Hi, a household brand wants us to make a robot vacuum cleaner that also mops in the same pass. It's for people in flats with hard floors, a few rugs and pets, who'd pay about €180 in a shop. Plan for 30,000 a year and a factory cost near €65. It has to get under furniture with 100 mm of clearance, and be no more than 370 mm across in any direction with everything fitted; only soft bristles may stick out. Dry, it should weigh 2.8 kg at most.

It carries 330 ml of water and must not leave a puddle when it stops. We promise 1,500 Pa of suction and 2.5 hours on the low setting, on the brand's usual 14.4 V and at 15 W on average. It should drive at 0.25 m/s or more, cross a 13 mm door threshold, sweep right up to the skirting board and never fall down the stairs. It'll hit walls at full speed (reckon with 60 N), people will lean on it (100 N on top), and anything pressed by hand must take 50 N. Owners empty and fill it without tools, and pick hair out of it.

It must work with the brand's dock, which has two sprung contacts 68 mm apart, 60 mm out from its back wall, at 19 V, and with the adapter's 5.5 × 2.1 mm plug. It also needs Wi-Fi, the brand's infrared remote and a few keys. EN 60335 applies, and charging must stay safe if the software hangs. We have moulding, die casting, stamping, sheet metal, machining, a circuit board line and final assembly, plus the usual suppliers of castings, springs, rubber, foam, textiles, motors and battery packs.

---

**What 100 mm of clearance settles**

Loaded, the robot weighs about 2.5 + 0.33 = 2.83 kg, or 28 N. The tallest stack is the floor roller with its motor above it. The motor's top lies at 77.7 mm, the deck's ribs start at 80.5 and the top plate ends at 88. A laser turret adds some 20 mm, which makes 108 and no longer fits, and it also costs more than this price allows. So the robot navigates by a gyroscope, wheel encoders, three infrared wall sensors and a bumper.

The roller motor can't lie on the roller's axis. The hood's end at 76.2 mm plus 42.8 mm of motor and tags reaches 119 mm from the centre line, where the wheel's room starts at 97.5. Even a body 370 mm wide would move that wall only to about 118.

**One vessel behind the wheels**

A flat water tray under the floor is the simple way to add a mop. At the full 370 mm it has about 410 cm² behind the tyres, so 330 ml stands 8 mm deep. With two 2 mm walls that makes 12 mm, under a floor that is only 12 mm up, and leaves no room for a cloth. Instead, one tank slides into a rear bay. Its nose holds the dirt, and the water lies behind a divider. Battery, boards and caster fill the front.

The tank is smoked polycarbonate, so the water level shows. Two rails under its flanks carry it. A hook engages 2 mm in the upper shell and is drawn down by a button with 3.4 mm of travel. On its way in the tank goes 0.8 mm too far, so that the hook can snap up.

**Wheels that follow the floor**

Fixed wheels could hang in the air while the belly rides on a threshold. Each 68 mm wheel therefore sits on a trailing arm that is its own gearbox, 56 mm from pivot to axle, and drops 27 mm over 30 degrees. The motor lies in the pivot, so its lead only twists.

With the arm up, its spring pulls with 2.4 + 0.59 × 22 = 15.5 N at 28 mm from the pivot, which presses the tyre down with about 8 N. Three spur stages give 3.75 × 4.25 × 3.75 = 59.8 to 1. The motor's 2.4 mN m become about 0.11 N m after losses, or 3.2 N at each tyre. Rolling on a rug takes about 0.1 × 28 = 2.8 N of the 6.5 N from both, and the rest is for cloth and brushes. At its limit the motor gives 0.45 N m, or 13 N, so a tyre with 8 N on it slips first.

A person leaning on one side may put nearly all of 100 + 28 = 128 N on one tyre. It overhangs the inner bush's middle by 9.5 mm, so the 4 mm stainless axle sees 128 × 9.5 / 6.3 = 193 MPa. Annealed 304 yields at about 205, so the axle must be made from cold-drawn bar, which yields higher.

**From skirting board to filter**

Two three-armed side brushes turn inward at 150 rpm. A roller with two rubber blades and two bristle rows turns at 1,100 rpm; the bristles bend 1 mm on the floor and the blades 0.7. Its throat is 70 × 12 mm, so 5 litres of air a second pass at 6 m/s and carry the dirt into the tank. A foam and a HEPA filter sit in the dirt chamber's rear wall. The blower is bought complete with driver and impeller, rated at 1,500 Pa with its inlet shut.

**Water only while it drives**

A pump would need a wet joint to a removable tank, and it costs more. Here four felt wicks feed the cloth, and the tank's filling plug is airtight. Its only vent is a small air valve in the robot, shut without current. With no air entering, the water stays put. I estimate 2 ml a minute, still to be tested, which makes 330 ml last 165 minutes.

**Walls, stairs and hands**

At 0.3 m/s the robot brings 2.83 × 0.3² / 2 = 0.13 J to a wall. Over the bumper's 4 mm that averages 32 N, so 60 N is a fair peak. Four 4 mm pegs end the stroke. If one takes all 60 N at 1.7 mm from its root, it bends at 16 MPa, where ABS yields at about 40; many knocks on its sharp root are to be tested.

Four downward sensors watch for edges. The outer two look 81 mm ahead of the axle, which leaves 0.27 s at full speed. A wheel that hangs also trips a switch at 25 degrees.

A hand on the rear of the deck bends it 0.4 mm. Then ribs rest on the tank, whose nose stands 0.1 mm over the chassis floor, so the deck needn't carry 100 N alone. Ahead of the tank nothing backs it up, and its bending there must be worked out. A button pressed with 50 N ends on the tank's wall and not on its spring.

**Battery, boards and leads**

The run needs 15 × 2.5 = 37.5 Wh. Four 18650 cells of 3.2 Ah in series give 14.4 × 3.2 = 46.1 Wh, so the pack may lose 18 % with age. A charger chip holds voltage, current and temperature limits without the processor. The two floor pads have flats 13.6 mm long, so they meet the dock's contacts with the bumper out or pressed in.

The main board lies over the battery with sockets round its edges. It carries the gyroscope and a bought Wi-Fi module, whose antenna lies ahead of the battery's steel cells. The remote's receiver sits on the display board and looks up through a hole in the deck and the opal plate. Leads share a plug type only where they share a pin-out, so a charging lead can't enter a motor's socket. The leads of switch and charging socket run in a comb.

**Tools for 30,000 a year**

This volume pays for steel moulds, so nearly every structural piece is injection moulded, with 0.6 degrees of draft on the deeper walls. Chassis, shells and hood are ABS. The arms' cases and lids, and the roller's gear case, are glass-filled nylon, for stiffness near warm motors. In the wheel and roller drives, acetal and nylon gears alternate. One motor pinion serves wheels and side brushes, and one first gear serves wheels and roller, which saves two moulds.

The top plate is a flat 300 mm disc of opal acrylic, laser-cut from sheet, which needs no mould and lets the display shine through. Gaskets, rubber blades and cloth are die cut. The charging pads are stamped, and the axles are headed and ground. Motors, blower, valve, bushes, switches, battery, filter pack and bristles are bought.

**Building it and taking it apart**

Arms, brush drives, roller unit, bumper and tank are built on the bench, and each gearbox is greased before its lid closes. The chassis takes sensors, switch and socket, then the roller unit, blower, valve, brush drives and arms from above, then the sensor shelf, main board and shell. Bumper, battery, caster, roller, guard and side brushes follow.

The owner pulls out the tank, unsnaps the guard, tilts the roller 9 degrees and slides it off its drive. The caster pulls out for cleaning, and the side brushes pull off. A screw there would need a tool, so each brush's shaft ends in two prongs, each with a barb 2 mm wide. Barbs right round the prongs would be 4.63 mm wide along the slit, where bending doesn't narrow them, and would jam in the hub's 4.4 mm hole. To bend a prong by the 0.28 mm that its barb needs takes about 13 N, and over the barbs' slope the hub lets go at about 20 N. The battery sits behind two screws. A worn wheel is replaced with its arm.

**What the brief gets**

- Height: met, 88 mm.
- Width: met, 335 mm from bumper to cloth edge, of 370 allowed.
- Mass: budget 2.5 kg dry, of 2.8 allowed, to be weighed.
- Speed: met at the motor's rated point, 84 rpm × π × 68 mm = 0.30 m/s against 0.25; rugs to be tested.
- Running time: a new pack gives 14.4 × 3.2 / 15 = 3.07 h against 2.5, but the 15 W aren't shown. At rated currents wheels, roller and side brushes alone take 1.4 A × 12 V = 16.8 W. The low setting must slow the roller as well as the blower, and its draw must be measured. Cells of 2.6 Ah have the same size and cost less, but would give 37.4 / 15 = 2.49 h at best, with no reserve for ageing.
- Suction: met at the blower with its inlet shut, but its 1,500 Pa just equal the promise and leave nothing for leaks; to be tested at the floor, and a shortfall there calls for a stronger blower.
- Water: chamber estimated at 380 ml; filling, flow and standing without drips to be tested.
- Threshold: to be tested. A 30 degree ramp at the floor's rim reaches 16 mm. Behind the wheels a narrow bar would meet the mop plate, only 4 mm up. So nine ribs ahead of the cloth slope down from the robot's floor, from 12 mm to 2 over a length of 37, which is 15 degrees, and lift the plate onto the bar. Whether the wheels can pull a full tank over it must be tested, and so must the cloth's front edge and the ribs' drag on rugs.
- Skirting board: missed. Bristles bent to 60 mm reach 159 mm from the centre line, where the flank is at 164. The cloth reaches 140. Bent, the bristles must reach 164 − 159 = 5 mm farther, plus the gap that the robot keeps from the wall; the length that takes must be tested.
- Stairs: missed. The front sensors look only 17 mm ahead of the caster's contact, so it may hang over an edge before the robot stops. The front sensors must move forward into the bumper, until they lead the caster by more than the stopping distance, still to be measured. Their seats and leads in the moving bumper have to be worked out.
- 60, 100 and 50 N: load paths as above; to be tested, the 50 N also on keys and power switch.
- Emptying, filling, and hair on roller, caster and side brushes: met, without tools. The side brushes' pull of about 20 N is to be tested.
- Dock and plug: met in spacing (2 × 34 = 68 mm), reach (the contacts land 103 to 107 mm ahead of the axle, on flats from 97 to 111) and socket size (5.5 × 2.1 mm); the charger takes 19 V.
- Keys: three provided, to be tested. Wi-Fi, remote receiver and gyroscope: provided; the radio's reach, the remote's range through the opal plate and the gyroscope's drift are to be tested.
- EN 60335 and safe charging: to be tested.
- Factory cost: not costed; parts, assembly and the moulds' share must be added up against €65 before release. Gyroscope, air valve, shared gears and the cut top plate serve it.

Three more weak spots stay open. Only the hub's overlap keeps hair from the axle, which needs a guard ring. The wicks slow down as the water falls, so the valve must then open for longer. Leads of one type can still be exchanged; their plugs need colours or keys, and the final test must find a mistake.

The model that follows lacks the changes called for above. Two of them hold up its release, the longer side bristles and the front edge sensors in the bumper. The edge sensors matter above all, since a falling robot can hurt someone.

design.py (build123d, millimetres) builds the pieces and their assembly, and ends with product, the parts list, where each made piece names the folder of its shop programs. Its other words: bodies: what moves as one, the first standing still; joins: how the copies of a body hold; joints: a tree, each at 0 in the pose drawn; stops: copies that meet at the end of a range; couples: gears, screws, belts and cables; followers: pushed along until they touch; rolls: how it runs on the floor; springs: their two ends; cables: drawn only; order: each copy with the way it comes from, and how far; show: about six seconds of the product at work; along: threaded on before the wire is fixed; bends: pressed aside as the other moves; limbs: a latch, tab or flap that bends as part of its piece; yearly: how many are made in a year; spec: the ratings, loads, sizes and flows of such a product; drives: what moves each axis; tools: tool points with their payload. Part 1 of 4:

FILE: design.py
"""Round vacuum and mop robot with its water tank fitted. x is to its right, y forward, z up."""
import math
from functools import cache

from build123d import *


DRAFT = 0.6  # degrees, on every moulded wall
WALL = 2
RIB = 1.4
SIDES = (1, -1)  # right, left
PILOT, CLEAR = 2.3, 3.2  # holes for tapping screws ST2.9
SMALL_PILOT, SMALL_CLEAR = 1.75, 2.4  # holes for tapping screws ST2.2
BOARD_T = 1.6


def polar(radius, angle):
    """A place at that angle to the right of straight ahead."""
    return radius * math.sin(math.radians(angle)), radius * math.cos(math.radians(angle))


def both(*places):
    return [(side * x, y) for x, y in places for side in SIDES]


# Upper shell and top plate
BODY_R, HEIGHT = 160, 88
PLATE_R, PLATE_T = 150, 2
DECK_TOP = HEIGHT - PLATE_T
DECK_Z = DECK_TOP - 2.5
LIP_R, RIM_IN, RIM_Z = 152.5, 153.5, 87.5
SKIRT_Z, SKIRT_T, SKIRT_END = 22, 2.3, 1.5
STEP_Z, STEP_R, APRON_Z = 84.8, 158.5, 79  # the step on which the bumper slides
BAY_HALF, BAY_TOP = 113, 72.4
RECESS_ANGLE, RECESS_HALF, RECESS_TOP = -26.5, 20, 53
VENT_Y, VENT_L, VENT_W, VENT_Z = -62, 30, 2.6, (59, 64, 69, 74)  # exhaust on the left
DISPLAY, DISPLAY_Y = (50, 28, 8), 15
TOUCH_KEYS = [(x, -9) for x in (-22, 0, 22)]
DISPLAY_BOARD, DISPLAY_BOARD_Y = (70, 78), -4  # reaches back over the tank's magnet
DISPLAY_SCREWS = both((30, -14), (30, 30))
DISPLAY_Z = DECK_TOP - DISPLAY[2]
REMOTE, REMOTE_AT = (7.5, 5.3, 4), (0, -23)  # the remote's receiver looks up through the deck and the opal plate

# Chassis
FLOOR_Z, FLOOR_R = 12, 138.5
RAMP_R, RAMP_Z = 145.6, 16.2  # a slope of 30 degrees lifts the nose onto a threshold of 15
REAR_RAMP, REAR_RIBS = (-18, -58, 2), range(-88, 89, 22)  # ribs ahead of the cloth lift the mop plate onto a narrow bar: front, end and lowest height
FLOOR_TOP = FLOOR_Z + WALL
LEDGE_Z, LEDGE_IN, LEDGE_R = 22, 146, 157
LEDGE_TOP = LEDGE_Z + WALL
FRONT_WALL_R = 152
TOWERS = [*both((20, 144.6), (149.9, 25)), (92, -66), (-118.2, -94)]
TOWER_TOP, TOWER_RIM = 72, 2  # the rim guides the shell's post onto its tower
BATTERY, BATTERY_Y, BATTERY_Z = (68, 37, 37), 70, 16.1
BATTERY_SOCKET, BATTERY_SOCKET_AT = (12, 10, 6), (22, 66)
DOOR, DOOR_SCREWS = (96, 43), both((43, BATTERY_Y))
PADS, PAD, PAD_T, PAD_TAB = both((34, 104)), (18, 16), 0.4, 6
CLIFF_R, CLIFF_ANGLE, CLIFF_Z = 136, 16, 25  # the inner pair of cliff sensors, ahead of the caster
WHEEL_GUARD = (116, 80.6)  # the outer pair, ahead of the tyres' outer edges
SENSOR_BOARD, SENSOR_SCREW = (27, 13), 10.5
CLIFF_WINDOW, CLIFF_WINDOW_X, CLIFF_FACE = (6.4, 10.2, 1.2), 3.95, 17.5  # two windows to a sensor, set back from thresholds
SHELF_Z, SHELF_IN, SHELF_OUT, SHELF_END = 50, 132, 153.5, 80
SHELF_TOP = SHELF_Z + WALL
SHELF_SCREWS = both(polar(147.4, 24), (121.5, 92.2))
EYE_R, EYE_ANGLES, EYE_Z = 143, (0, 33, -33), 64
MAIN_BOARD, MAIN_Y, MAIN_Z = (132, 64), 81, 66
MAIN_SCREWS = both((55, 55), (55, 107))
SOCKET_Z = MAIN_Z + BOARD_T + 2.4
RADIO, RADIO_AT = (18, 25.5, 3.2), (24, 87)  # its antenna points forward, over board without copper and ahead of the battery
GYRO, GYRO_AT = (3, 2.5, 0.9), (-20, 80)
REAR_SOCKETS = {"roller": -28, "blower": -17, "display": 1, "battery": 15, "rocker": 29, "jack": 39, "valve": 47}  # along x
SIDE_SOCKETS = {"wheel": 60, "drop": 72, "brush": 80, "cliff": 90, "bump": 100}  # along y, on both sides
FRONT_SOCKETS = {"pad": 11, "wall": 22, "cliff": 35}  # along x, on both sides of the middle wall sensor's
SOCKET_PITCH = 2  # JST PH
SENSOR_PLUG, ENCODER_PLUG, DISPLAY_PLUG = -3.6, 8, 6  # along each board's y
PANEL_R, ROCKER_AT, JACK_AT, PANEL_Z = 147, -7.5, 11.5, 37
COMB_X, COMB_Y, COMB_Z = (72, 78), -24, 50
SOUND_HOLES = [(x, 97) for x in (-21, -17, -13)]  # under the buzzer

# Bumper
BUMPER_R, BUMPER_T, BUMPER_AHEAD, BUMPER_TAIL = 163.5, 2, 3, -0.5
BUMPER_TRAVEL, FLANGE_IN = 4, 154.7  # its tails also swing 2 sideways
BUMPER_Z = LEDGE_Z - 0.2
STRIP_T, STRIP_SEAT, STRIP_IN, STRIP_END = 3, 2, 147.4, 96  # the seat is what remains under a screw's head
STRIP_SCREWS = [(x, y + BUMPER_AHEAD) for x, y in both(polar(158.8, 14), polar(158.8, 50))]
GUIDE_PEGS, STOP_PEGS, PEG_D = both(polar(154.5, 7)), both(polar(154.5, 36)), 4  # all four end the stroke both ways
SWING_PLAY = 0.8  # beside the stop pegs, so that a knock on one side swings the bumper
WINDOW_HALF, WINDOW_Z = 104, (64, 76)  # infrared window
SPRING_X, SPRING_Y, SPRING_L, SPRING_D = 38, 135, 21, 6
SPRING_Z = SHELF_TOP + SPRING_D / 2 + 0.5
BUMP_SWITCH, BUMP_TURN = polar(139.5, 42.5), 35  # turned outward, so that a knock on the flank trips it too
BUMP_REST, PUSHER_ARM = 8.6, 21.5  # the lever's slope under the resting pusher: it switches after 1.6 of the bumper's 4 mm

# Microswitch 13 x 6 with a long leaf lever
MICRO_HX = -5.4  # lever's hinge along x
MICRO_HY = 5.3  # lever's hinge above the mounting holes
MICRO_REACH = 25  # lever's length from its hinge
MICRO_LIFT = 12.5  # lever's slope when free; it switches at 5
MICRO_END = -0.5  # its least slope: under 2 the plunger is home and the leaf bends
MICRO_WIDE = 3.2  # lever width
MICRO_L = 12.8  # case length
MICRO_H = 6.5  # case height
MICRO_T = 5.8  # case thickness
MICRO_BELOW = 1.5  # mounting holes above the case's foot
MICRO_PITCH = 6.5  # between the mounting holes
MICRO_HOLE = 2  # mounting hole
MICRO_PX = -1.5  # plunger from the middle, along x
MICRO_PD = 1.6  # plunger diameter
MICRO_TX = [-5.08, 0, 5.08]  # terminals along x
MICRO_TERM_W = 1.2  # terminal width
MICRO_TERM_L = 3.5  # terminal length
MICRO_TERM_T = 0.5  # terminal thickness

# Gears: (teeth, module); pinions are shifted out and wheels in
# Teeth, pins and plain bearings get PAO grease with PTFE before each lid goes on
SHIFT, BACKLASH = 0.3, 0.07
PINION, FIRST = (12, 0.5), (45, 0.5)
FIRST_PINION, SECOND = (12, 0.6), (51, 0.6)
SECOND_PINION, FINAL = (12, 0.8), (45, 0.8)
IDLER, ROLLER_GEAR = (35, 0.6), (20, 0.6)
IDLER_Z = (9.4, 12.6)  # its teeth pass over the end of the drive bush
PIN_D, PIN_BORE, PIN_SEAT, PIN_Z = 2, 2.15, 1.98, 1  # a gear pin is shut in between case and lid
KNURL_SEAT = PIN_D - 0.06  # for the knurled end of a pin
BOX_DEPTH, SIDE_BOX_DEPTH = 13, 15


def apart(a, b):
    return (a[0] + b[0]) * a[1] / 2


STAGE = apart(PINION, FIRST)

# Motors: can diameter and length, boss diameter and height, screw pitch and thread, shaft diameter and length, length of the tags
WHEEL_MOTOR = dict(d=24.4, long=30.8, boss=6.4, boss_h=1.5, pitch=17, thread=3, shaft=2, out=9, tags=4)
SIDE_MOTOR = dict(d=24.4, long=12.3, boss=6, boss_h=1.2, pitch=17, thread=2, shaft=2, out=8, tags=2.5)
ROLLER_MOTOR = dict(d=27.7, long=37.8, boss=10, boss_h=2, pitch=16, thread=2.5, shaft=2.3, out=12, tags=5)
TERMINAL_PITCH, ENCODER_GAP = 16, 1.6
MOTOR_SEAT = 2.4  # under the heads of the motor screws, which have a nylon locking patch and enter 2.6 of the 3 that the motors allow

# Wheel modules
WHEEL_D, WHEEL_W, TRACK, RIM_R, LUGS = 68, 16, 220, 29, 18
AXLE_D, AXLE_L, AXLE_Z, BUSH_SEAT = 4, 30, -16.3, 7.92  # each bush stands between a shoulder and the final gear
FINAL_HUB_Z = (2.4, 9.9)  # leaves the axle 0.5 of end play between its bushes
STUB_D, STUB_L = 3.6, 12.8  # the end for the hub, whose knurl passes through the bush
WHEEL_PINS = (STAGE, STAGE + apart(FIRST_PINION, SECOND))
ARM_L = WHEEL_PINS[1] + apart(SECOND_PINION, FINAL)
ARM_HULL = [(0, 0, 15.3), (ARM_L, 0, 21.5)]
ARM_SCREWS = [(19, 14.3), (19, -14.3), (ARM_L + 22.5, 0)]
PIVOT_Z, CASE_X, ARM_DROP = 40, 119.5, 30
ARM_SLOPE = math.asin((PIVOT_Z - WHEEL_D / 2) / ARM_L)
PIVOT_Y = ARM_L * math.cos(ARM_SLOPE)
JOURNAL_D, TRUNNION_D = 27.6, 8
LUG_EYE, LUG_R, EYE_D = 28, 4, 2.4
LUG_FINGER, FINGER_AHEAD, FINGER_D = 21, 20, 3.5  # it trips the drop switch at 25 of the arm's 30 degrees, 2 mm before its stop
COLLAR_X, COLLAR_Y = (97.5, 139.5), (-40, 73.5)
ROOF_Z = WHEEL_D / 2 + ARM_HULL[1][2]
ROOF_TOP = ROOF_Z + WALL
LUG_X = CASE_X + BOX_DEPTH + WALL / 2
ANCHOR_Y, ANCHOR_W, ARM_SPRING_D = -21, 3.4, 7
HOUSING_SCREWS, EAR_TOP, EAR_SPIGOT = [(94, -30), (143, -25), (133.5, 77.5)], PIVOT_Z + 4, (4.6, 1.5)
DROP_SWITCH = (107.4, PIVOT_Y - LUG_FINGER * math.sin(math.radians(ARM_DROP - FINGER_AHEAD)) - FINGER_D / 2 - MICRO_HY - 0.4)

# Caster
CASTER_Y, CASTER_TRAIL, CASTER_D, CASTER_W, FORK_Z = 120, 6, 18, 14, 20
WELL_R, WELL_Z, STEM_BOSS_TOP, SKID_Z = 17.5, 25.1, 33, 3.5
STEM_D, STEM_HEAD, STEM_GROOVE = 4, (7, 1.4), 3.2
COLLET_TOP, COLLET_LIP = 43, 41.4  # four fingers hold the stem with 14 N, and let it be pulled out for cleaning

# Side brushes
BRUSH_AT, BRUSH_ANGLE, BRUSH_ARMS = (99, 91), 32, 3
BRUSH_R = 67
SIDE_BOX_TURN, SIDE_BOX_Z = 15, 46
SIDE_PINS, SIDE_L = (STAGE, 2 * STAGE), 3 * STAGE
SIDE_HULL = [(0, 0, 14.4), (SIDE_L, 0, 14.4)]
SIDE_SCREWS, SIDE_MOUNTS = [(31, 14.6), (31, -14.6)], [(7, 18.5), (7, -18.5)]
HUB_Z, SQUARE, SIDE_SHAFT_D = (5, 11), 5, 7.2
SNAP_D, SNAP_W, SNAP_HOLE, SNAP_SLIT = (4.2, 4.9), 2, 4.4, 1.6  # neck and barbs of the shaft's two prongs, which let the hub go at about 20 N

# Roller, hood and guard
ROLLER_Y, ROLLER_Z, ROLLER_HALF, ROLLER_TURN = 20, 19, 72, 45
BRISTLE_R, BLADE_R, BRISTLE_LEAN = 20, 19.7, 22  # both bend on the floor, by 1 and by 0.7
CORE_AF, CORE_BORE, GROOVE, FLANGE_T = 18, 11, 2, 2
SPIGOT_AF, SPIGOT_GAP, SPIGOT_L, SPIGOT_TIP, SOCKET_AF = 7, 0.9, 7.4, 1.2, 7.9  # the square bears over 6 mm
ROLLER_TILT = 9  # the play of its socket lets the roller swing down so far and slide off its spigot
DRIVE_BUSH, ROLLER_SHAFT_D = (10.03, 14, 8), 9.8  # the nylon journal has room to swell
HOOD_R, HOOD_HALF = 21.5, 74.2
HOOD_SCREWS = both((70, ROLLER_Y - 29.2), (70, ROLLER_Y + 29.2))
DUCT_HALF, DUCT_Z, DUCT_FLANGE = 35, (27, 39), 5
ROLLER_PINS = (STAGE, STAGE + apart(FIRST_PINION, IDLER))
ROLLER_L = ROLLER_PINS[1] + apart(IDLER, ROLLER_GEAR)
ROLLER_HULL = [(0, 0, 16), (ROLLER_L, 0, 12.4)]
ROLLER_SCREWS, ROLLER_MOUNTS = [(-11, 12.5), (-11, -12.5), (33, 14), (33, -14)], [(15.5, 16.6), (15.5, -16.6)]
LATCH_X, LATCH_OUT, LATCH_TOP, GUARD_Z = 57, 26.1, 24, 6
BAR_X, BAR_W, BAR_T = 24, 4, 2

# Blower
BLOWER_AT, IMPELLER_D, VOLUTE_W, INLET_D = (-94.5, -70, 45), 50, 16, 22
BLOWER_EARS = [(-73.5, -47.5), (-115.5, -47.5), (-127, -77)]
GROMMET_HOLE = 6  # hole in the panel
GROMMET_T = 1.5  # panel thickness
GROMMET_BORE = 4  # bore, for the sleeve
GROMMET_OD = 9  # flange diameter
GROMMET_F = 1.5  # flange thickness, each side
GROMMET_H = 4.5  # height over all
SLEEVE_L, SLEEVE_FLANGE = 4, (8, 0.5)  # the screw clamps the sleeve, which squeezes the grommet by 11 %

# Tank
TANK_HALF, TANK_TOP, SEAM_Z, TANK_Z, TANK_T = 112.5, 72, 37, 7, 2.3
NOSE_HALF, NOSE_Y, NOSE_Z, SHOULDER_Y = 62, -31.25, FLOOR_TOP + 0.1, -82  # the dirt chamber
NOSE_WALL, FLANK_WALL, SHOULDER_WALL = NOSE_HALF - TANK_T / 2, TANK_HALF - TANK_T / 2, SHOULDER_Y - TANK_T / 2  # the middles of the walls
DIVIDER = [(-FLANK_WALL, -108), (-72, -108), (-55, -125), (50, -125), (NOSE_WALL, -114), (NOSE_WALL, SHOULDER_WALL)]  # 330 ml of water lie behind it and on its right
TANK_OVERTRAVEL = 0.8  # past the place where its hook snaps up
RAIL_X, RAIL_Y, RAIL_LEAD = 109.3, (-98, -106), (2.5, 1.2)  # two rails carry the full tank near its centre of mass, so that its hook stays in the catch
GUIDE_Y, GUIDE_H, GUIDE_PLAY = (-18, -34, -44), 5, 0.3  # the rails and two guides beside the nose keep it square on its gaskets
GUIDE_BIAS = 0.2  # the fan gasket turns the tank against the right rail and the left guide, so these stand closer
DIRECTOR = (0.45, 0.35, 0.05)  # width, height and tip of the ridges that melt in the ultrasonic welds
LEVEL_ANGLE, LEVEL_Z, LEVEL_TICKS = -55, 11, [(21, 2.7), (35.5, 6)]  # the water scale: its line, and each tick's height and degrees
BUTTON_HALF, BUTTON_Z, BUTTON_BACK, BUTTON_TRAVEL = 16, 50, -146, 3.4
POCKET_Z, COVER_T, HOOK_HALF, HOOK_T, HOOK_TOP = 40.5, 1.2, 7, 4.6, 74.4
LATCH_SPRING_Y = -152
GRIP_HALF, GRIP_Y, GRIP_Z = 25, -148, 14
FILL_AT, FILL_D, FILL_TAB = (86, -108), 14, -118  # the tab's angle from straight ahead
NOZZLES, NOZZLE_HOLE = both((22, -134), (82, -116)), 5
WICK_D, WICK_L = 3, 7  # four wicks of 25 darcy pass about 2 ml a minute under 40 mm of water, but only while air can follow
VALVE_X, VALVE_Y, VALVE_Z, VALVE = 78, -78.5, 65, (15, 13, 20)  # the air valve in the robot, which is the tank's only vent
VALVE_SCREW, VALVE_LUG, VALVE_NECK = (VALVE_X, VALVE_Y + VALVE[2] + 4.5), 1.5, 5
FILTER_Z, FILTER = 42.5, (102, 35.6, 23)  # in the rear wall of the dirt chamber
HEPA_T, FOAM_T = 20, 3  # 0.056 square metres of paper, which take 250 Pa at 5 litres a second
OUTLET_X, OUTLET_Z, OUTLET = -87, 44, (32, 38)  # the clean air's way to the blower
HINGE_Y, HINGE_Z, FLAP_HALF = -25.6, 16.8, 59.4
CATCH_HALF, CATCH_Z, CATCH_Y, BARB, CATCH_TAB = 5, 70, -46, 1.2, 7
MOUTH_HALF, MOUTH_Z = 53.7, (22.2, 62.8)
LEAF_T, LEAF_LAP, LEAF_ROOT = 0.5, 2, 6  # the non-return leaf behind the inlet
GASKET_T, GASKET_GAP = 5, 3.7  # soft polyurethane foam of 4 kPa, squeezed 26 %: the tank's two gaskets push with 7 N
DUCT_END = HINGE_Y + GASKET_GAP
MAGNET_AT = (20, -38)
MOP_R, MOP_FRONT, MOP_CORNER = 159.5, -67, 18
CLOTH_R, CLOTH_FRONT, CLOTH_CORNER, CLOTH_T, BINDING_W = 168, -60, 25, 4.5, 5.5
CLOTH_GAP = 4  # under the mop plate, which presses the whole pile onto the floor
TAPES, TAPE = [*both((55.5, -77)), (0, -118)], (110, 16, 0.5)  # sunk into the plate; two hold the cloth's leading edge


# Features that the pieces share
def grown(height):
    return abs(height) * math.tan(math.radians(DRAFT))


def outline(corners, inset=0):
    """A closed outline through sharp corners (x, y), or wrapped round circles (x, y, r)."""
    turn = sum(a[0] * b[1] - a[1] * b[0] for a, b in zip(corners, corners[1:] + corners[:1]))
    corners = corners[::-1] if turn < 0 else corners
    at = [Vector(c[0], c[1]) for c in corners]
    if len(corners[0]) == 2:
        inward = [(b - a).normalized().rotate(Axis.Z, 90) for a, b in zip(at, at[1:] + at[:1])]
        return Wire.make_polygon([p + (inward[k - 1] + inward[k]) * (inset / (1 + inward[k - 1].dot(inward[k]))) for k, p in enumerate(at)])
    radii, count, edges = [c[2] - inset for c in corners], len(at), []
    runs = [at[(k + 1) % count] - at[k] for k in range(count)]
    normals = [math.atan2(run.Y, run.X) - math.acos((radii[k] - radii[(k + 1) % count]) / run.length) for k, run in enumerate(runs)]
    on = lambda k, angle: at[k % count] + Vector(math.cos(angle), math.sin(angle)) * radii[k % count]
    for k, last in enumerate(normals):
        first = normals[k - 1]
        edges += [Edge.make_three_point_arc(on(k, first), on(k, first + (last - first) % math.tau / 2), on(k, last)), Edge.make_line(on(k, last), on(k + 1, last))]
    return Wire(edges)


def rect(x0, x1, y0, y1, r=0):
    (x0, x1), (y0, y1) = sorted((x0, x1)), sorted((y0, y1))
    return [(x, y, r) if r else (x, y) for x, y in ((x0 + r, y0 + r), (x1 - r, y0 + r), (x1 - r, y1 - r), (x0 + r, y1 - r))]


def centred(length, width, x=0, y=0, r=0):
    return rect(x - length / 2, x + length / 2, y - width / 2, y + width / 2, r)


def flipped(corners, side):
    return [(side * c[0], *c[1:]) for c in corners]


def prism(corners, z0, z1, draft=1, inset=0):
    """The outline at z0, drawn to z1: draft 1 narrows on the way, -1 widens, 0 is straight."""
    start = outline(corners, inset).translate((0, 0, z0))
    if not draft:
        return Solid.extrude(Face(start), (0, 0, z1 - z0))
    return Solid.make_loft([start, outline(corners, inset + draft * grown(z1 - z0)).translate((0, 0, z1))], ruled=True)


def post(x, y, d, z0, z1, draft=1):
    """A round post or hole, d across at z0; draft as for prism."""
    plane = Plane((x, y, z0), x_dir=(1, 0, 0), z_dir=(0, 0, z1 - z0))
    if not draft:
        return Solid.make_cylinder(d / 2, abs(z1 - z0), plane)
    return Solid.make_cone(d / 2, d / 2 - draft * grown(z1 - z0), abs(z1 - z0), plane)


def rod(start, way, d, length):
    return Solid.make_cylinder(d / 2, length, Plane(start, z_dir=way))


def lead_in(x, y, d, z, way, size=0.3):
    """The chamfer at the mouth of a hole that runs from z up (way 1) or down (-1)."""
    return Solid.make_cone(d / 2 + size, d / 2 - 0.1, size + 0.1, Plane((x, y, z), x_dir=(1, 0, 0), z_dir=(0, 0, way)))


def pilot(x, y, d, z0, z1):
    """A straight hole from its chamfered mouth at z0."""
    return post(x, y, d, z0, z1, 0) + lead_in(x, y, d, z0, math.copysign(1, z1 - z0))


def drafted_hole(x, y, d, z0, z1):
    """A deep hole, as for a tapping screw, from its chamfered mouth at z0."""
    return post(x, y, d + 0.06, z0, z1) + lead_in(x, y, d, z0, math.copysign(1, z1 - z0))


def band(path, t):
    """The corners of a strip t wide along a path."""
    at = [Vector(*p) for p in path]
    left = [(b - a).normalized().rotate(Axis.Z, 90) for a, b in zip(at, at[1:])]
    mitres = [(a + b) * (t / 2 / (1 + a.dot(b))) for a, b in zip(left[:1] + left, left + left[-1:])]
    return [(p.X, p.Y) for p in [p + m for p, m in zip(at, mitres)] + [p - m for p, m in zip(at, mitres)][::-1]]


def rib(path, tip, root, t=RIB):
    """A drafted wall along a path, t thick at its free edge."""
    return prism(band(path, t), tip, root, -1)


def director(path, z, way=1):
    """An energy director along a path. It is drawn as moulded, standing in the face that it melts into."""
    return Solid.make_loft([outline(band(path, t)).translate((0, 0, z + way * up)) for t, up in ((DIRECTOR[0], 0), (DIRECTOR[2], DIRECTOR[1]))], ruled=True)


def section(profile, plane=Plane.XZ):
    """A face through corners (u, v) or (u, v, fillet radius)."""
    face = Face(Wire.make_polygon([p[:2] for p in profile]))
    for u, v, radius in (p for p in profile if len(p) == 3):
        face = face.fillet_2d(radius, [face.vertices().sort_by_distance((u, v, 0))[0]])
    return plane * face


def turned(profile, start=-90, sweep=360):
    """A profile of (r, z) revolved about z."""
    return Solid.revolve(section(profile).rotate(Axis.Z, start), sweep, Axis.Z)


def ring(r0, r1, tip, root, start=-90):
    """A drafted round wall, from r0 to r1 at its free edge."""
    more = grown(tip - root)
    return turned([(r0, tip), (r1, tip), (r1 + more, root), (r0 - more, root)], start)


def across(profile, x0, x1):
    """A profile of (y, z) drawn along x."""
    return Solid.extrude(section(profile, Plane.YZ.offset(x0)), (x1 - x0, 0, 0))


def join(*features):
    add([solid for feature in features for solid in feature.solids()])


def cut(*features):
    add([solid for feature in features for solid in feature.solids()], mode=Mode.SUBTRACT)


def frame(origin, x, z):
    return Location(Plane(origin, x_dir=x, z_dir=z))


def on_rim(radius, angle, z=0):
    """A place on the front rim, with its y pointing outward."""
    return Location((*polar(radius, angle), z), (0, 0, -angle))


def spot(place, x=0, y=0, z=0):
    return tuple((place * Pos(x, y, z)).position)


def switch_seats(x, y, z, turn=0):
    """Where a lever switch lies on each side, turned outward by that angle."""
    return {s: Location((s * x, y, z), (0, 0, -s * turn)) for s in SIDES}


# Where the units stand; a gearbox has its motor at the origin, its train along x and its shafts along z
ARMS = {s: frame((s * CASE_X, PIVOT_Y, PIVOT_Z), (0, -math.cos(ARM_SLOPE), -math.sin(ARM_SLOPE)), (s, 0, 0)) for s in SIDES}
SIDE_BOXES = {s: frame((s * BRUSH_AT[0], BRUSH_AT[1], SIDE_BOX_Z), polar(1, s * (90 - SIDE_BOX_TURN)) + (0,), (0, 0, -1)) * Pos(-SIDE_L, 0, 0) for s in SIDES}
ROLLER_BOX = frame((-HOOD_HALF - WALL, ROLLER_Y, ROLLER_Z + ROLLER_L), (0, 0, -1), (-1, 0, 0))
ROLLER_AXIS = frame((0, ROLLER_Y, ROLLER_Z), (0, 1, 0), (1, 0, 0))
ROLLER = ROLLER_AXIS * Rot(0, 0, ROLLER_TURN)
BLOWER = frame(BLOWER_AT, (1, 0, 0), (0, -1, 0))
FILTER_FRAME = frame((0, SHOULDER_Y, FILTER_Z), (1, 0, 0), (0, -1, 0))
VALVE_PLACE = frame((VALVE_X, VALVE_Y, VALVE_Z), (1, 0, 0), (0, -1, 0))
FLAP = frame((0, HINGE_Y, HINGE_Z), (1, 0, 0), (0, -1, 0))
RECESS = Rot(0, 0, RECESS_ANGLE)
PANEL = RECESS * Pos(PANEL_R + grown(PANEL_Z - FLOOR_Z), 0, PANEL_Z) * Rot(0, 90 + DRAFT, 0) * Rot(0, 0, 90)
CLIFFS = [*[on_rim(CLIFF_R, s * CLIFF_ANGLE) for s in SIDES], *[Pos(x, y) for x, y in both(WHEEL_GUARD)]]
EYES = [on_rim(EYE_R, angle) for angle in EYE_ANGLES]
BUMPER = Pos(0, BUMPER_AHEAD, 0)
BUMP_SEATS, DROP_SEATS = switch_seats(*BUMP_SWITCH, SHELF_TOP, BUMP_TURN), switch_seats(*DROP_SWITCH, ROOF_TOP)


# Upper shell, top plate and bumper
SKIRT_FOOT = BODY_R + 0.2
SKIRT_HEAD = SKIRT_FOOT - grown(RIM_Z - SKIRT_Z)


def vents():
    return [Solid.extrude(Plane.YZ.offset(-130) * Face(outline([(VENT_Y - VENT_L / 2, z, VENT_W / 2), (VENT_Y + VENT_L / 2, z, VENT_W / 2)])), (-70, 0, 0)) for z in VENT_Z]


def skirt_notches():
    """The mouth of the tank's bay and the switch recess."""
    top, foot = RECESS_HALF, RECESS_HALF + grown(RECESS_TOP - SKIRT_Z + 1)
    recess = RECESS * across([(-foot, SKIRT_Z - 1), (foot, SKIRT_Z - 1), (top, RECESS_TOP, 1), (-top, RECESS_TOP, 4)], 150, 170)
    return [prism(rect(-BAY_HALF, BAY_HALF, -200, -100), BAY_TOP, SKIRT_Z - 1, -1), recess]


@cache
def make_upper_shell():
    under = STEP_Z - 2
    deck = [(0, DECK_Z), (0, DECK_TOP), (PLATE_R + 0.3, DECK_TOP), (PLATE_R + 0.4, HEIGHT - 0.2), (LIP_R - 0.1, HEIGHT - 0.2, 0.8), (LIP_R, STEP_Z), (STEP_R, STEP_Z), (STEP_R, under), (PLATE_R, under), (PLATE_R - 1, DECK_Z)]
    apron = [(STEP_R, under), (STEP_R + 0.05, APRON_Z), (STEP_R - 1.95, APRON_Z), (STEP_R - 2, under)]
    rim = [(RIM_IN, under), (RIM_IN + 0.1, RIM_Z, 1), (SKIRT_HEAD, RIM_Z, 3.5), (SKIRT_FOOT, SKIRT_Z), (SKIRT_FOOT - SKIRT_T, SKIRT_Z), (SKIRT_HEAD - SKIRT_T, under)]
    with BuildPart() as shell:
        join(turned(deck), turned(rim, 90) & prism(rect(-200, 200, -200, SKIRT_END), RIM_Z + 1, SKIRT_Z - 1))
        join(turned(apron) & prism(rect(-200, 200, SKIRT_END + 5, 200), under, APRON_Z - 1))
        cut(*skirt_notches(), *vents())
        join(ring(95, 95 + RIB, DECK_Z - 3, DECK_Z + 0.1), *[rib([polar(48, a), polar(149.5, a)], DECK_Z - 3, DECK_Z + 0.1) for a in (45, 90, 135, 225, 270, 315)])
        join(*[rib([(x, y0), (x, y1)], BAY_TOP, DECK_Z + 0.1) for x, y0, y1 in ((48, -28, -146), (-48, -28, -146), (104, -86, -109), (-104, -86, -109))])  # guides over the tank
        catch = BUTTON_BACK - HOOK_T - 0.1 - WALL / 2
        join(rib([(-12, -158), (-12, catch), (12, catch), (12, -158)], BAY_TOP, DECK_Z + 0.6, WALL))  # catch for the tank's hook
        join(*[post(x, y, 6, TOWER_TOP, DECK_Z + 0.5, -1) for x, y in TOWERS], *[post(x, y, 4.6, DISPLAY_Z, DECK_Z + 0.1, -1) for x, y in DISPLAY_SCREWS])
        cut(*[drafted_hole(x, y, PILOT, TOWER_TOP, DECK_Z - 0.5) for x, y in TOWERS], *[drafted_hole(x, y, SMALL_PILOT, DISPLAY_Z, DECK_Z + 0.6) for x, y in DISPLAY_SCREWS])
        with BuildSketch(Plane.XY.offset(DECK_Z)):  # openings for the display, the touch springs and the remote's receiver
            with Locations((0, DISPLAY_Y)):
                RectangleRounded(DISPLAY[0] + 1, DISPLAY[1] + 1, 0.8)
            with Locations(*TOUCH_KEYS, REMOTE_AT):
                Circle(5.5)
        extrude(amount=DECK_TOP - DECK_Z, mode=Mode.SUBTRACT)
    return shell.part


def make_top_plate():
    with BuildPart() as plate:
        with BuildSketch():
            Circle(PLATE_R)
        extrude(amount=PLATE_T)
    return plate.part


def bumper_r(z):
    """The bumper's outer radius at that height."""
    return BUMPER_R + grown(RIM_Z - z)


def bumper_band(z0, z1, inner, outer):
    """A band of the bumper's wall, between two depths under its outer face."""
    return BUMPER * turned([(bumper_r(z0) - inner, z0), (bumper_r(z0) - outer, z0), (bumper_r(z1) - outer, z1), (bumper_r(z1) - inner, z1)])


BUMPER_BOSS_TOP = 28
PUSHER_X, PUSHER_Y, _ = spot(BUMP_SEATS[1] * Pos(MICRO_HX, MICRO_HY) * Rot(0, 0, BUMP_REST), PUSHER_ARM, 0.15 + WALL / 2)  # the middle of its round nose


def window_opening(inset=0):
    return Plane.XZ * prism(rect(-WINDOW_HALF, WINDOW_HALF, *WINDOW_Z, 3), -118, -175, 1, inset)


@cache
def make_bumper():
    inner = lambda z: bumper_r(z) - BUMPER_T
    profile = [(FLANGE_IN, STEP_Z + 0.4), (FLANGE_IN + 0.1, RIM_Z, 1), (BUMPER_R, RIM_Z, 3.5), (bumper_r(BUMPER_Z), BUMPER_Z), (inner(BUMPER_Z), BUMPER_Z), (inner(STEP_Z), STEP_Z + 0.15)]
    inside = bumper_band(BUMPER_Z - 1, RIM_Z, 60, BUMPER_T / 2)
    with BuildPart() as bumper:
        join(BUMPER * turned(profile) & prism(rect(-200, 200, BUMPER_TAIL, 200), RIM_Z + 1, BUMPER_Z - 1))
        cut(prism(rect(-inner(STEP_Z) + 0.15, inner(STEP_Z) - 0.15, -20, SKIRT_END + BUMPER_TRAVEL + 0.5), STEP_Z - 1, RIM_Z + 1, 0))  # the flange stops short of the rim
        cut(window_opening())
        for x, y in STRIP_SCREWS:  # bosses for the lower strip
            lug = prism([(x, y, 2.5), (x, y + 9, 2.5)], BUMPER_Z, BUMPER_BOSS_TOP + 1, -1) & inside
            join(lug - across([(y - 3, BUMPER_BOSS_TOP), (y + 12, BUMPER_BOSS_TOP + 0.3), (y + 12, 40), (y - 3, 40)], x - 4, x + 4))
        cut(*[drafted_hole(x, y, SMALL_PILOT, BUMPER_Z, BUMPER_BOSS_TOP - 1.1) for x, y in STRIP_SCREWS])
        for side in SIDES:  # spring seats and switch pushers
            seat, pusher = frame((side * SPRING_X, SPRING_Y + SPRING_L, SPRING_Z), (1, 0, 0), (0, 1, 0)), frame((side * PUSHER_X, PUSHER_Y, SPRING_Z), (1, 0, 0), (0, 1, 0))
            join(seat * (prism(centred(7, RIB), 0, 9, -1) + prism(centred(RIB, 7), 0, 9, -1)) & inside, pusher * prism(centred(WALL, 4.4), 0, 24, -1) & inside, pusher * rod((0, -2.2, 0), (0, 1, 0), WALL, 4.4))
            join(seat * prism(centred(1.2, SPRING_Z - BUMPER_BOSS_TOP, 0, (SPRING_Z - BUMPER_BOSS_TOP) / 2 + 1), 1.5, 9, -1) & inside)  # this rib takes a knock down to the strip
            grip = SPRING_D / 2 - BUMPER_SPRING["wire"] + 0.1
            join(seat * turned([(0, 9), (grip + 0.1, 9), (grip, 0), (grip, -2), (grip - 0.5, -4), (1.1, -4), (1, 3), (0, 3)]) & inside)  # this spigot grips the spring's end coils
    return bumper.part


def make_bumper_window():
    with BuildPart() as window:
        join(bumper_band(WINDOW_Z[0] - 1, WINDOW_Z[1] + 1, BUMPER_T + 0.5, 0) & window_opening(0.1))
        join(bumper_band(WINDOW_Z[0] - 4, WINDOW_Z[1] + 4, BUMPER_T + 1.2, BUMPER_T) & window_opening(-2.5))  # flange
        split(bisect_by=Plane.XZ.offset(-window.part.bounding_box().min.Y - 0.7), keep=Keep.BOTTOM)  # a land at each end
    return window.part


def make_bumper_strip():
    with BuildPart() as strip:
        with BuildSketch(Plane.XY.offset(BUMPER_Z)):
            with Locations((0, BUMPER_AHEAD)):
                Circle(bumper_r(BUMPER_Z) - 0.4)
                Circle(STRIP_IN, mode=Mode.SUBTRACT)
            with Locations((0, STRIP_END)):
                Rectangle(400, 200, align=(Align.CENTER, Align.MIN), mode=Mode.INTERSECT)
            slot = BUMPER_TRAVEL + PEG_D + 0.1
            with Locations(*[(x, y + BUMPER_TRAVEL / 2) for x, y in GUIDE_PEGS]):
                SlotOverall(slot, PEG_D + 0.3, rotation=90, mode=Mode.SUBTRACT)
            with Locations(*[(x, y + BUMPER_TRAVEL / 2) for x, y in STOP_PEGS]):
                RectangleRounded(PEG_D + 2 * SWING_PLAY, slot, PEG_D / 2, mode=Mode.SUBTRACT)
            with Locations(*STRIP_SCREWS):
                Circle(SMALL_CLEAR / 2, mode=Mode.SUBTRACT)
        extrude(amount=-STRIP_T)
        cut(*[post(x, y, 5, BUMPER_Z - STRIP_SEAT, BUMPER_Z - STRIP_T, -1) for x, y in STRIP_SCREWS])
    return strip.part


# Tank and mop
NOSE = rect(-NOSE_HALF, NOSE_HALF, SHOULDER_Y - TANK_T, NOSE_Y)
REAR = rect(-TANK_HALF, TANK_HALF, -BODY_R - 10, SHOULDER_Y)
COVER_Z = TANK_TOP - COVER_T


def tank_body(upper, inset=0):
    """One half of the tank from its seam, or with an inset the rooms in it."""
    way, r = (1 if upper else -1), BODY_R - inset
    end, nose_end = (TANK_TOP - inset, TANK_TOP - inset) if upper else (TANK_Z + inset, NOSE_Z + inset)
    drum = turned([(0, SEAM_Z), (r, SEAM_Z), (r - grown(end - SEAM_Z), end), (0, end)], 90)
    return (drum & prism(REAR, SEAM_Z, end + way, 1, inset)) + prism(NOSE, SEAM_Z, nose_end, 1, inset)


def tank_openings(way):
    """The dirt mouth, the filter's window and the outlet, as far as they lie in one half."""
    windows = [prism(centred(width + 2 * grown(high / 2), 8, x, SHOULDER_Y), SEAM_Z, z + way * high / 2) for x, z, (width, high) in ((0, FILTER_Z, FILTER[:2]), (OUTLET_X, OUTLET_Z, OUTLET))]
    return [prism(centred(2 * MOUTH_HALF, 8, 0, NOSE_Y), SEAM_Z, MOUTH_Z[way > 0]), *windows]


def seam_directors():
    """The ridge of the weld, on every wall of the lower half and on the divider."""
    r, (foot, high, tip), mouth = BODY_R - 0.6, DIRECTOR, NOSE_Y - TANK_T / 2
    reach = math.degrees(math.asin(FLANK_WALL / r)) + 0.05
    corner = polar(r, 180 - reach)[1] - 0.2
    arc = turned([(r - foot / 2, SEAM_Z), (r + foot / 2, SEAM_Z), (r + tip / 2, SEAM_Z + high), (r - tip / 2, SEAM_Z + high)], -90 - reach, 2 * reach)
    flanks = [(-FLANK_WALL, corner), (-FLANK_WALL, SHOULDER_WALL), (FLANK_WALL, SHOULDER_WALL), (FLANK_WALL, corner)]
    nose = [(-NOSE_WALL, SHOULDER_WALL), (-NOSE_WALL, mouth), (NOSE_WALL, mouth)]
    return [arc, director(flanks, SEAM_Z).cut(*tank_openings(1)), director([*nose, *DIVIDER[-2::-1]], SEAM_Z).cut(*tank_openings(1))]


def level_scale():
    """The engraved line and ticks that the water is read by."""
    floor = lambda z: BODY_R - grown(SEAM_Z - z) - 0.2
    groove = lambda z0, z1, sweep: turned([(floor(z0), z0), (BODY_R + 1, z0), (BODY_R + 1, z1), (floor(z1), z1)], LEVEL_ANGLE, sweep)
    return [groove(LEVEL_Z, LEVEL_TICKS[-1][0], 0.25), *[groove(z - 0.35, z + 0.35, sweep) for z, sweep in LEVEL_TICKS]]


def tongue(play=0):
    """The step along the curved wall that locates the halves for their weld."""
    inner = BODY_R - TANK_T
    step = turned([(inner - play, SEAM_Z), (inner + 1 + play, SEAM_Z), (inner + 1 + play, SEAM_Z + 1.2 + play), (inner - play, SEAM_Z + 1.2 + play)], 90)
    return [step & prism(rect(side * (25 - play), side * (105 + play), -200, -100), SEAM_Z, SEAM_Z + 3, 0) for side in SIDES]


def grip_notch(inset=0):
    return prism(rect(-GRIP_HALF, GRIP_HALF, -180, GRIP_Y, 2), TANK_Z - 4, GRIP_Z - inset, 1, inset)


def rail_rebates(inset=0):
    """The steps in the tank's flanks that ride on the chassis's rails."""
    end = RAIL_Y[1] - TANK_OVERTRAVEL - 0.5
    return [prism(rect(side * (RAIL_X - GUIDE_PLAY), side * BODY_R, end, SHOULDER_Y + 5), LEDGE_TOP + 0.1 - inset, TANK_Z - 4, -1, inset) for side in SIDES]


FLAP_EYE = PIN_D + 0.2


def hinge_pins(d):
    return [rod((side * (FLAP_HALF - 6), HINGE_Y, HINGE_Z), (side, 0, 0), d, 12) for side in SIDES]


@cache
def make_tank_base():
    with BuildPart() as base:
        join(tank_body(False).cut(grip_notch(), *rail_rebates()))
        cut(tank_body(False, TANK_T).cut(grip_notch(-TANK_T), *rail_rebates(-TANK_T)), *tank_openings(-1))
        join(rib(DIVIDER, SEAM_Z, TANK_Z + 1, 1.8) & tank_body(False, TANK_T / 2), *tongue(), *seam_directors())
        ear = [(NOSE_Y - 1.5, NOSE_Z), (HINGE_Y + 3.2, NOSE_Z, 2), (HINGE_Y + 3.2, HINGE_Z + 3.2, 2.5), (NOSE_Y - 1.5, HINGE_Z + 3.2)]
        join(*[across(ear, side * (FLAP_HALF + 0.2), side * (NOSE_HALF - grown(SEAM_Z - NOSE_Z))) for side in SIDES])  # ears for the flap
        cut(*hinge_pins(FLAP_EYE), *[post(x, y, NOZZLE_HOLE, TANK_Z, TANK_Z + TANK_T, 0) for x, y in NOZZLES], *level_scale())
    return base.part


def button_way(rear=-170):
    """The button's section, a T whose arms guide it."""
    half = [(BUTTON_HALF, rear), (BUTTON_HALF, BUTTON_BACK - WALL), (BUTTON_HALF + 2.5, BUTTON_BACK - WALL), (BUTTON_HALF + 2.5, BUTTON_BACK)]
    return half + flipped(half, -1)[::-1]


LATCH_COVER = rect(-BUTTON_HALF - 4, BUTTON_HALF + 4, -170, BUTTON_BACK + 4)


def plug_outline(radius, reach, end, x=0, y=0):
    """The round of the filling plug with its tab."""
    u, v = polar(reach, FILL_TAB)
    return [(x, y, radius), (x + u, y + v, end)]


def vent_hole():
    """The hole in the tank's shoulder for the seal that takes the air valve's nozzle."""
    return rod((VALVE_X, SHOULDER_Y - TANK_T - 1, VALVE_Z), (0, 1, 0), NOZZLE_HOLE, 80)


@cache
def make_tank_top():
    x, y = FILL_AT
    dish = plug_outline(FILL_D / 2 + 3.2, 17, 6.5, x, y)  # room for a finger at the tab
    recess = rect(-CATCH_HALF - 3, CATCH_HALF + 3, CATCH_Y - CATCH_TAB - 12, CATCH_Y, 1)  # and one under the flap's catch
    with BuildPart() as top:
        join(tank_body(True))
        kept = [prism(button_way(), POCKET_Z - WALL, TANK_TOP, -1, -0.2 - WALL), prism(LATCH_COVER, COVER_Z - WALL, TANK_TOP, -1, -WALL), prism(dish, TANK_TOP - 2 - TANK_T, TANK_TOP, -1, -1.8)]
        kept += [prism(rect(-CATCH_HALF - 3, CATCH_HALF + 3, CATCH_Y, NOSE_Y), CATCH_Z - WALL, TANK_TOP, -1), prism(recess, CATCH_Z - 3.7 - WALL, TANK_TOP, -1, -WALL)]
        cut(tank_body(True, TANK_T).cut(*kept), *tank_openings(1), *tongue(0.1))
        join(rib(DIVIDER, SEAM_Z, TANK_TOP - 1, 1.8) & tank_body(True, TANK_T / 2))
        pocket = prism(button_way(), POCKET_Z, TANK_TOP + 1, -1, -0.2)
        sill = turned([(BODY_R - TANK_T, POCKET_Z - 1), (170, POCKET_Z - 1), (170, BUTTON_Z - BUTTON_TRAVEL), (BODY_R - TANK_T + 0.1, BUTTON_Z - BUTTON_TRAVEL)], 90)
        cut(pocket - sill, prism(LATCH_COVER, COVER_Z, TANK_TOP, 0, -0.1))
        join(post(0, LATCH_SPRING_Y, 3.6, POCKET_Z - 0.5, POCKET_Z + 2.5))  # spring seat
        cut(prism(dish, TANK_TOP - 2, TANK_TOP, 0), post(x, y, FILL_D, TANK_TOP - 2 - TANK_T, TANK_TOP, 0))  # filling hole
        cut(prism(rect(-CATCH_HALF - 0.6, CATCH_HALF + 0.6, CATCH_Y - 1, NOSE_Y), CATCH_Z, TANK_TOP, 0), prism(recess, CATCH_Z - 3.7, TANK_TOP, -1), vent_hole())  # seat of the flap's catch, and the vent
        join(post(*MAGNET_AT, 8.4, TANK_TOP - TANK_T - 2.5, TANK_TOP - 1, -1))
        cut(pilot(*MAGNET_AT, 6.15, TANK_TOP - TANK_T - 2.5, TANK_TOP - TANK_T + 0.5))  # magnet pocket
    return top.part


def make_button():
    face = turned([(0, BUTTON_Z), (BODY_R - 0.2, BUTTON_Z), (BODY_R - 0.2 - grown(COVER_Z - BUTTON_Z), COVER_Z), (0, COVER_Z)], 90)
    with BuildPart() as button:
        join(prism(button_way(), BUTTON_Z, COVER_Z) & face)
        cut(prism(rect(-BUTTON_HALF + WALL, BUTTON_HALF - WALL, -170, BUTTON_BACK - WALL), BUTTON_Z + 3, COVER_Z, -1))  # finger scoop
        hook = prism(rect(-HOOK_HALF, HOOK_HALF, BUTTON_BACK - HOOK_T, BUTTON_BACK - 0.3), HOOK_TOP, BUTTON_Z + 1, -1)
        join(hook - across([(BUTTON_BACK, BAY_TOP - 0.5), (BUTTON_BACK, HOOK_TOP + 0.1), (BUTTON_BACK - 4.1, HOOK_TOP + 0.1)], -10, 10))  # hook with a lead-in of 32 degrees
        cut(*[prism(rect(side * WALL / 2, side * (HOOK_HALF - WALL), BUTTON_BACK - 2.3, BUTTON_BACK + 1), BUTTON_Z + 3, HOOK_TOP, -1) for side in SIDES])  # cored beside a middle rib, on which the curved skirt rides
        join(post(0, LATCH_SPRING_Y, 3.6, BUTTON_Z, BUTTON_Z - 2.5))  # spring seat
    return button.part


def make_latch_cover():
    with BuildPart() as cover:
        with BuildSketch(Plane.XY.offset(COVER_Z)):
            Polygon(*LATCH_COVER, align=None)
            Circle(BODY_R - grown(TANK_TOP - SEAM_Z), mode=Mode.INTERSECT)
            with Locations((0, BUTTON_BACK - HOOK_T / 2 - 0.25)):
                Rectangle(2 * HOOK_HALF + 0.8, HOOK_T + 0.1, mode=Mode.SUBTRACT)  # close in front of the hook, so that the tank stays on its gaskets
        extrude(amount=COVER_T)
        x, y = BUTTON_HALF + 3.4, BUTTON_BACK + 2
        join(director([(-x, -157), (-x, y), (x, y), (x, -157)], COVER_Z, -1))
    return cover.part


def mop_outline(inset=0, radius=CLOTH_R, front=CLOTH_FRONT, corner=CLOTH_CORNER):
    """A segment of a circle with two round corners."""
    with BuildSketch() as segment:
        Circle(radius - inset)
        with Locations((0, front - inset)):
            Rectangle(400, 200, align=(Align.CENTER, Align.MAX), mode=Mode.INTERSECT)
        fillet(segment.vertices().group_by(Axis.Y)[-1], corner - inset)
    return segment.sketch

def make_mop_plate():
    plate_outline = lambda inset: mop_outline(inset, MOP_R, MOP_FRONT, MOP_CORNER)
    with BuildPart() as plate:
        extrude(Pos(0, 0, TANK_Z) * plate_outline(0), CLOTH_GAP - TANK_Z)
        rim = extrude(Pos(0, 0, TANK_Z) * (plate_outline(0) - plate_outline(1.6)), 3, mode=Mode.PRIVATE)
        stays = [prism(centred(RIB, SHOULDER_Y - MOP_FRONT + 2, x, (SHOULDER_Y + MOP_FRONT) / 2), TANK_Z, TANK_Z + 3, 0) for x in range(-100, 101, 25)]
        join(rim - prism(REAR, TANK_Z, TANK_Z + 4, 0, -0.2), *stays)  # the rim locates the tank
        join(*[director([(-x, y), (x, y)], TANK_Z) for x, y in ((108, -86), (108, -105), (48, -143))])
        cut(grip_notch(), *[post(x, y, 9, TANK_Z, CLOTH_GAP, -1) for x, y in NOZZLES])
        cut(*[prism(centred(*TAPE[:2], x, y), CLOTH_GAP, CLOTH_GAP + 2 * TAPE[2], 0, -0.6) for x, y in TAPES])
    return plate.part


def make_cloth():
    with BuildPart() as cloth:
        extrude(mop_outline(1.5), CLOTH_T)
    return cloth.part


def make_binding():
    with BuildPart() as binding:
        extrude(mop_outline(0) - mop_outline(BINDING_W), CLOTH_GAP + 1)
        fillet(binding.faces().sort_by(Axis.Z)[-1].outer_wire().edges(), 2.2)
        extrude(mop_outline(1.5), CLOTH_T, mode=Mode.SUBTRACT)
    return binding.part


def make_tape():
    with BuildPart() as tape:
        Box(*TAPE, align=(Align.CENTER, Align.CENTER, Align.MIN))
    return tape.part


def make_fill_plug():  # airtight
    bore, seat = FILL_D / 2, -2 - TANK_T
    with BuildPart() as plug:
        join(prism(plug_outline(bore + 2.8, 11, 4), -2, -0.2, 0))
        join(turned([(bore + 0.3, -2), (bore + 0.3, seat), (bore + 0.7, seat - 0.4), (bore + 0.7, seat - 0.9), (bore - 0.6, seat - 2.5), (bore - 1.5, seat - 2.5), (bore - 1.5, -2)]))  # seal and bead
    return plug.part


def make_nozzle():
    seal, bore, floor = NOZZLE_HOLE / 2 + 0.2, WICK_D / 2 - 0.1, TANK_Z + TANK_T
    with BuildPart() as nozzle:
        add(turned([(bore, CLOTH_GAP), (4, CLOTH_GAP), (4, TANK_Z), (seal, TANK_Z), (seal, floor), (seal + 0.4, floor + 0.1), (seal + 0.4, floor + 0.5), (seal - 0.5, CLOTH_GAP + WICK_L), (bore, CLOTH_GAP + WICK_L)]))
    return nozzle.part


FLAP_T, CATCH_REACH = 2.2, HINGE_Y - CATCH_Y + 0.1
INLET = centred(2 * DUCT_HALF, DUCT_Z[1] - DUCT_Z[0], 0, sum(DUCT_Z) / 2 - HINGE_Z, 1.5)


def catch_window():
    """The window in the flap under the barb of its catch."""
    return prism(rect(-CATCH_HALF - 0.2, CATCH_HALF + 0.2, CATCH_Z - BARB - 0.2 - HINGE_Z, CATCH_Z + 0.1 - HINGE_Z), CATCH_REACH, 0, -1)


def make_flap():
    under, top, reach = CATCH_Z + 0.1 - HINGE_Z, TANK_TOP - HINGE_Z - 0.3, CATCH_REACH
    barb = [(under + 0.2, reach + 4), (under - BARB - 0.1, reach + 0.8), (under - BARB - 0.1, reach), (under, reach)]  # square behind, with a lead-in of 25 degrees
    catch = [(under - 0.2, 1), (top, 1), (top - 0.3, reach + CATCH_TAB), (under + 0.25, reach + CATCH_TAB), *barb]  # a finger lifts it by its tab, with 2 N
    with BuildPart() as flap:
        join(prism(rect(-FLAP_HALF, FLAP_HALF, 0, top), 0, FLAP_T, 0), rod((-FLAP_HALF, 0, 0), (1, 0, 0), 2 * FLAP_T, 2 * FLAP_HALF))
        join(across(catch, -CATCH_HALF, CATCH_HALF) & prism(centred(2 * CATCH_HALF, 200), 1, reach + CATCH_TAB), prism(centred(2 * MOUTH_HALF, RIB, 0, top - 5), 0, -2.5, 0))  # catch, and a finger ledge that stiffens the edge
        cut(prism(INLET, -1, FLAP_T, 0), *[FLAP.inverse() * pin for pin in hinge_pins(KNURL_SEAT)], catch_window())
    return flap.part


def gasket(opening):
    """A foam frame of square section."""
    with BuildPart() as foam:
        with BuildSketch():
            add(Face(outline(opening, -GASKET_T)))
            add(Face(outline(opening)), mode=Mode.SUBTRACT)
        extrude(amount=GASKET_T)
    return foam.part


def make_flap_seal():
    return gasket(rect(-MOUTH_HALF - 0.3, MOUTH_HALF + 0.3, MOUTH_Z[0] - HINGE_Z - 0.3, MOUTH_Z[1] - HINGE_Z + 0.3, 0.5))


def make_inlet_gasket():
    return gasket(INLET)


LEAF_TOP = DUCT_Z[1] + LEAF_LAP - HINGE_Z


def make_inlet_leaf():  # bonded along its top; the air stream lifts it, and it falls shut on the dirt
    with BuildPart() as leaf:
        with BuildSketch():
            add(Face(outline(rect(-DUCT_HALF - LEAF_LAP, DUCT_HALF + LEAF_LAP, DUCT_Z[0] - LEAF_LAP - HINGE_Z, LEAF_TOP + LEAF_ROOT, 2))))
        extrude(amount=LEAF_T)
    return leaf.part


def make_fan_gasket():
    return gasket(centred(OUTLET[0] + 2, OUTLET[1] + 2, r=1.5))


FILTER_FLANGE, FILTER_WALL, FILTER_SQUEEZE = 2, 1.5, 0.3
FILTER_ROOM = FILTER[0] - 2 * FILTER_WALL, FILTER[1] - 2 * FILTER_WALL


def make_filter_frame():  # soft, so that it seals in its window and pulls out through the mouth by its tab
    width, high, deep = FILTER
    body, bead = centred(width, high), TANK_T + 0.6
    with BuildPart() as holder:
        join(prism(centred(width + 4.4, high + 4.4, r=2), 0, -FILTER_FLANGE, 0), prism(body, 0, bead, 0, -FILTER_SQUEEZE), prism(body, bead, deep + WALL, 0))
        join(Solid.make_loft([outline(body, -out).translate((0, 0, bead + z)) for out, z in ((FILTER_SQUEEZE, -0.3), (0.65, 0), (0.65, 0.6), (-0.2, 3))], ruled=True))  # bead behind the wall
        join(prism(centred(16, WALL, 0, high / 2), -FILTER_FLANGE, -14))  # tab
        cut(prism(centred(*FILTER_ROOM), -FILTER_FLANGE, deep, 0))
        with BuildSketch(Plane.XY.offset(deep)):  # the grid onto which suction draws the filters
            with GridLocations(FILTER_ROOM[0] / 5, 0, 5, 1):
                RectangleRounded(FILTER_ROOM[0] / 5 - WALL, FILTER_ROOM[1] - WALL, 1)
        extrude(amount=WALL, mode=Mode.SUBTRACT)
    return holder.part


def make_filter_foam():  # cut oversize, so that it stays in the frame
    with BuildPart() as foam:
        with BuildSketch():
            RectangleRounded(FILTER_ROOM[0] + 1, FILTER_ROOM[1] + 1, 1)
        extrude(amount=FOAM_T)
    return foam.part


def make_hepa_filter():
    width, high = FILTER_ROOM[0] + 0.4, FILTER_ROOM[1] + 0.4
    with BuildPart() as pack:
        add(prism(centred(width, high), 0, HEPA_T, 0))
        for z, way, first in ((0, 1, -48), (HEPA_T, -1, -47)):  # pleats
            pleat = lambda x: section([(x - 0.7, z), (x + 0.7, z), (x, z + way * (HEPA_T - 1))], Plane.XZ.offset(high / 2 - 1.5))
            cut(*[Solid.extrude(pleat(x), (0, high - 3, 0)) for x in range(first, 49, 2)])
    return pack.part


def make_air_valve():  # shut without current
    width, high, long = VALVE
    nozzle = [(0, 0), (VALVE_NECK / 2, 0), (VALVE_NECK / 2, 1.8), (1.5, 1.8), (1.5, 8), (1, 10), (0, 10)]
    lug = prism([(0, long, 4), (0, long + 4.5, 4)], -high / 2, VALVE_LUG - high / 2, 0) - post(0, long + 4.5, CLEAR, -high, 0, 0)
    with BuildPart() as valve:
        join(prism(centred(width, high, r=1), 0, -long, 0), turned(nozzle), Rot(-90, 0, 0) * lug)
        cut(post(0, 0, 1.2, 10, -long, 0))
    return valve.part


def make_vent_seal():
    seal, wall = NOZZLE_HOLE / 2 + 0.2, TANK_T + 0.05
    with BuildPart() as valve:
        join(turned([(1.9, -1), (4, -1), (4, 0), (seal, 0), (seal, wall), (seal + 0.4, wall + 0.1), (seal + 0.4, wall + 0.5), (seal - 0.5, wall + 1.7), (1.3, wall + 1.7), (1.3, 0.5)]))
    return valve.part


# Chassis and what is fixed to it
DISH = [(0, FLOOR_Z), (FLOOR_R, FLOOR_Z), (RAMP_R, RAMP_Z), (LEDGE_IN, LEDGE_Z)]
COLLAR = [(COLLAR_X[0], COLLAR_Y[0]), (COLLAR_X[1], COLLAR_Y[0]), (COLLAR_X[1], COLLAR_Y[1] - 2.5), (COLLAR_X[1] - 2.5, COLLAR_Y[1]), (COLLAR_X[0], COLLAR_Y[1])]
BAY_END = SHOULDER_Y + TANK_OVERTRAVEL
BAY_WALLS = [[(41, -17.5), (NOSE_HALF + 2, -17.5), (NOSE_HALF + 2, BAY_END + 1.7), (TANK_HALF + 2, BAY_END + 1.7), (TANK_HALF + 2, -104.5)], [(-41, -17.5), (-NOSE_HALF - 2, -17.5), (-NOSE_HALF - 2, -50)]]
EAR_SEAT = BLOWER_AT[2] - SLEEVE_L / 2
CLIFF_SEAT, SENSOR_HOLES = CLIFF_FACE + CLIFF_WINDOW[2], both((SENSOR_SCREW, 0))
SIDE_SEAT, SIDE_EAR_Z = SIDE_BOX_Z - SIDE_BOX_DEPTH, SIDE_BOX_DEPTH - 2.5


def under_chassis():
    return turned([*DISH, (260, LEDGE_Z), (260, -30), (0, -30)])


def screw_boss(x, y, top):
    """A boss on the floor, cored from below, and its pilot hole."""
    core = max(3.2, (top - FLOOR_Z) / 11, 4.4 * ((x, y) in BLOWER_EARS))
    boss, mouth = post(x, y, core + 2.6, top, FLOOR_Z + 1, -1), top
    if (abs(x), y) in HOUSING_SCREWS:  # its spigot locates the wheel housing
        mouth += EAR_SPIGOT[1]
        boss += post(x, y, EAR_SPIGOT[0], top, mouth, 2)
    return boss, drafted_hole(x, y, PILOT, mouth, top - 9) + post(x, y, core, top - 9, FLOOR_Z - 1, -1)


def housing_ear(x, y, z0, z1, draft):
    """The lug that ties a screw of the wheel housing to its wall."""
    side = math.copysign(1, x)
    wall = min(max(abs(x), COLLAR_X[0] + 1), COLLAR_X[1] - 1) * side, min(y, COLLAR_Y[1] - 1)
    if draft < 0:
        return rib([(x, y), wall], z0, z1, 3)
    return prism(band([(x, y), wall], 7.6), z0, z1) + post(x, y, 7.6, z0, z1)


def cliff_pod(z0, z1, draft):
    """The walls round a cliff sensor's two wells, with the bosses for its board."""
    bosses = [post(side * SENSOR_SCREW, 0, 4.6, z0, z1, draft) for side in SIDES]
    return prism(centred(17.6, 14.4, r=0.8), z0, z1, draft) + bosses + prism(centred(2 * SENSOR_SCREW, 3), z0, z1, draft)


def cliff_wells(place):
    """A sensor's two wells and screw holes. The wall between them runs on between the windows, and keeps the diode's light from the receiver."""
    wells = [prism(rect(side * 0.9, side * 6.2, -4.2, 4.2, 0.6), CLIFF_SEAT, CLIFF_Z, -1) for side in SIDES]
    return [place * hole for hole in wells + [drafted_hole(x, y, SMALL_PILOT, CLIFF_Z, CLIFF_SEAT) for x, y in SENSOR_HOLES]]
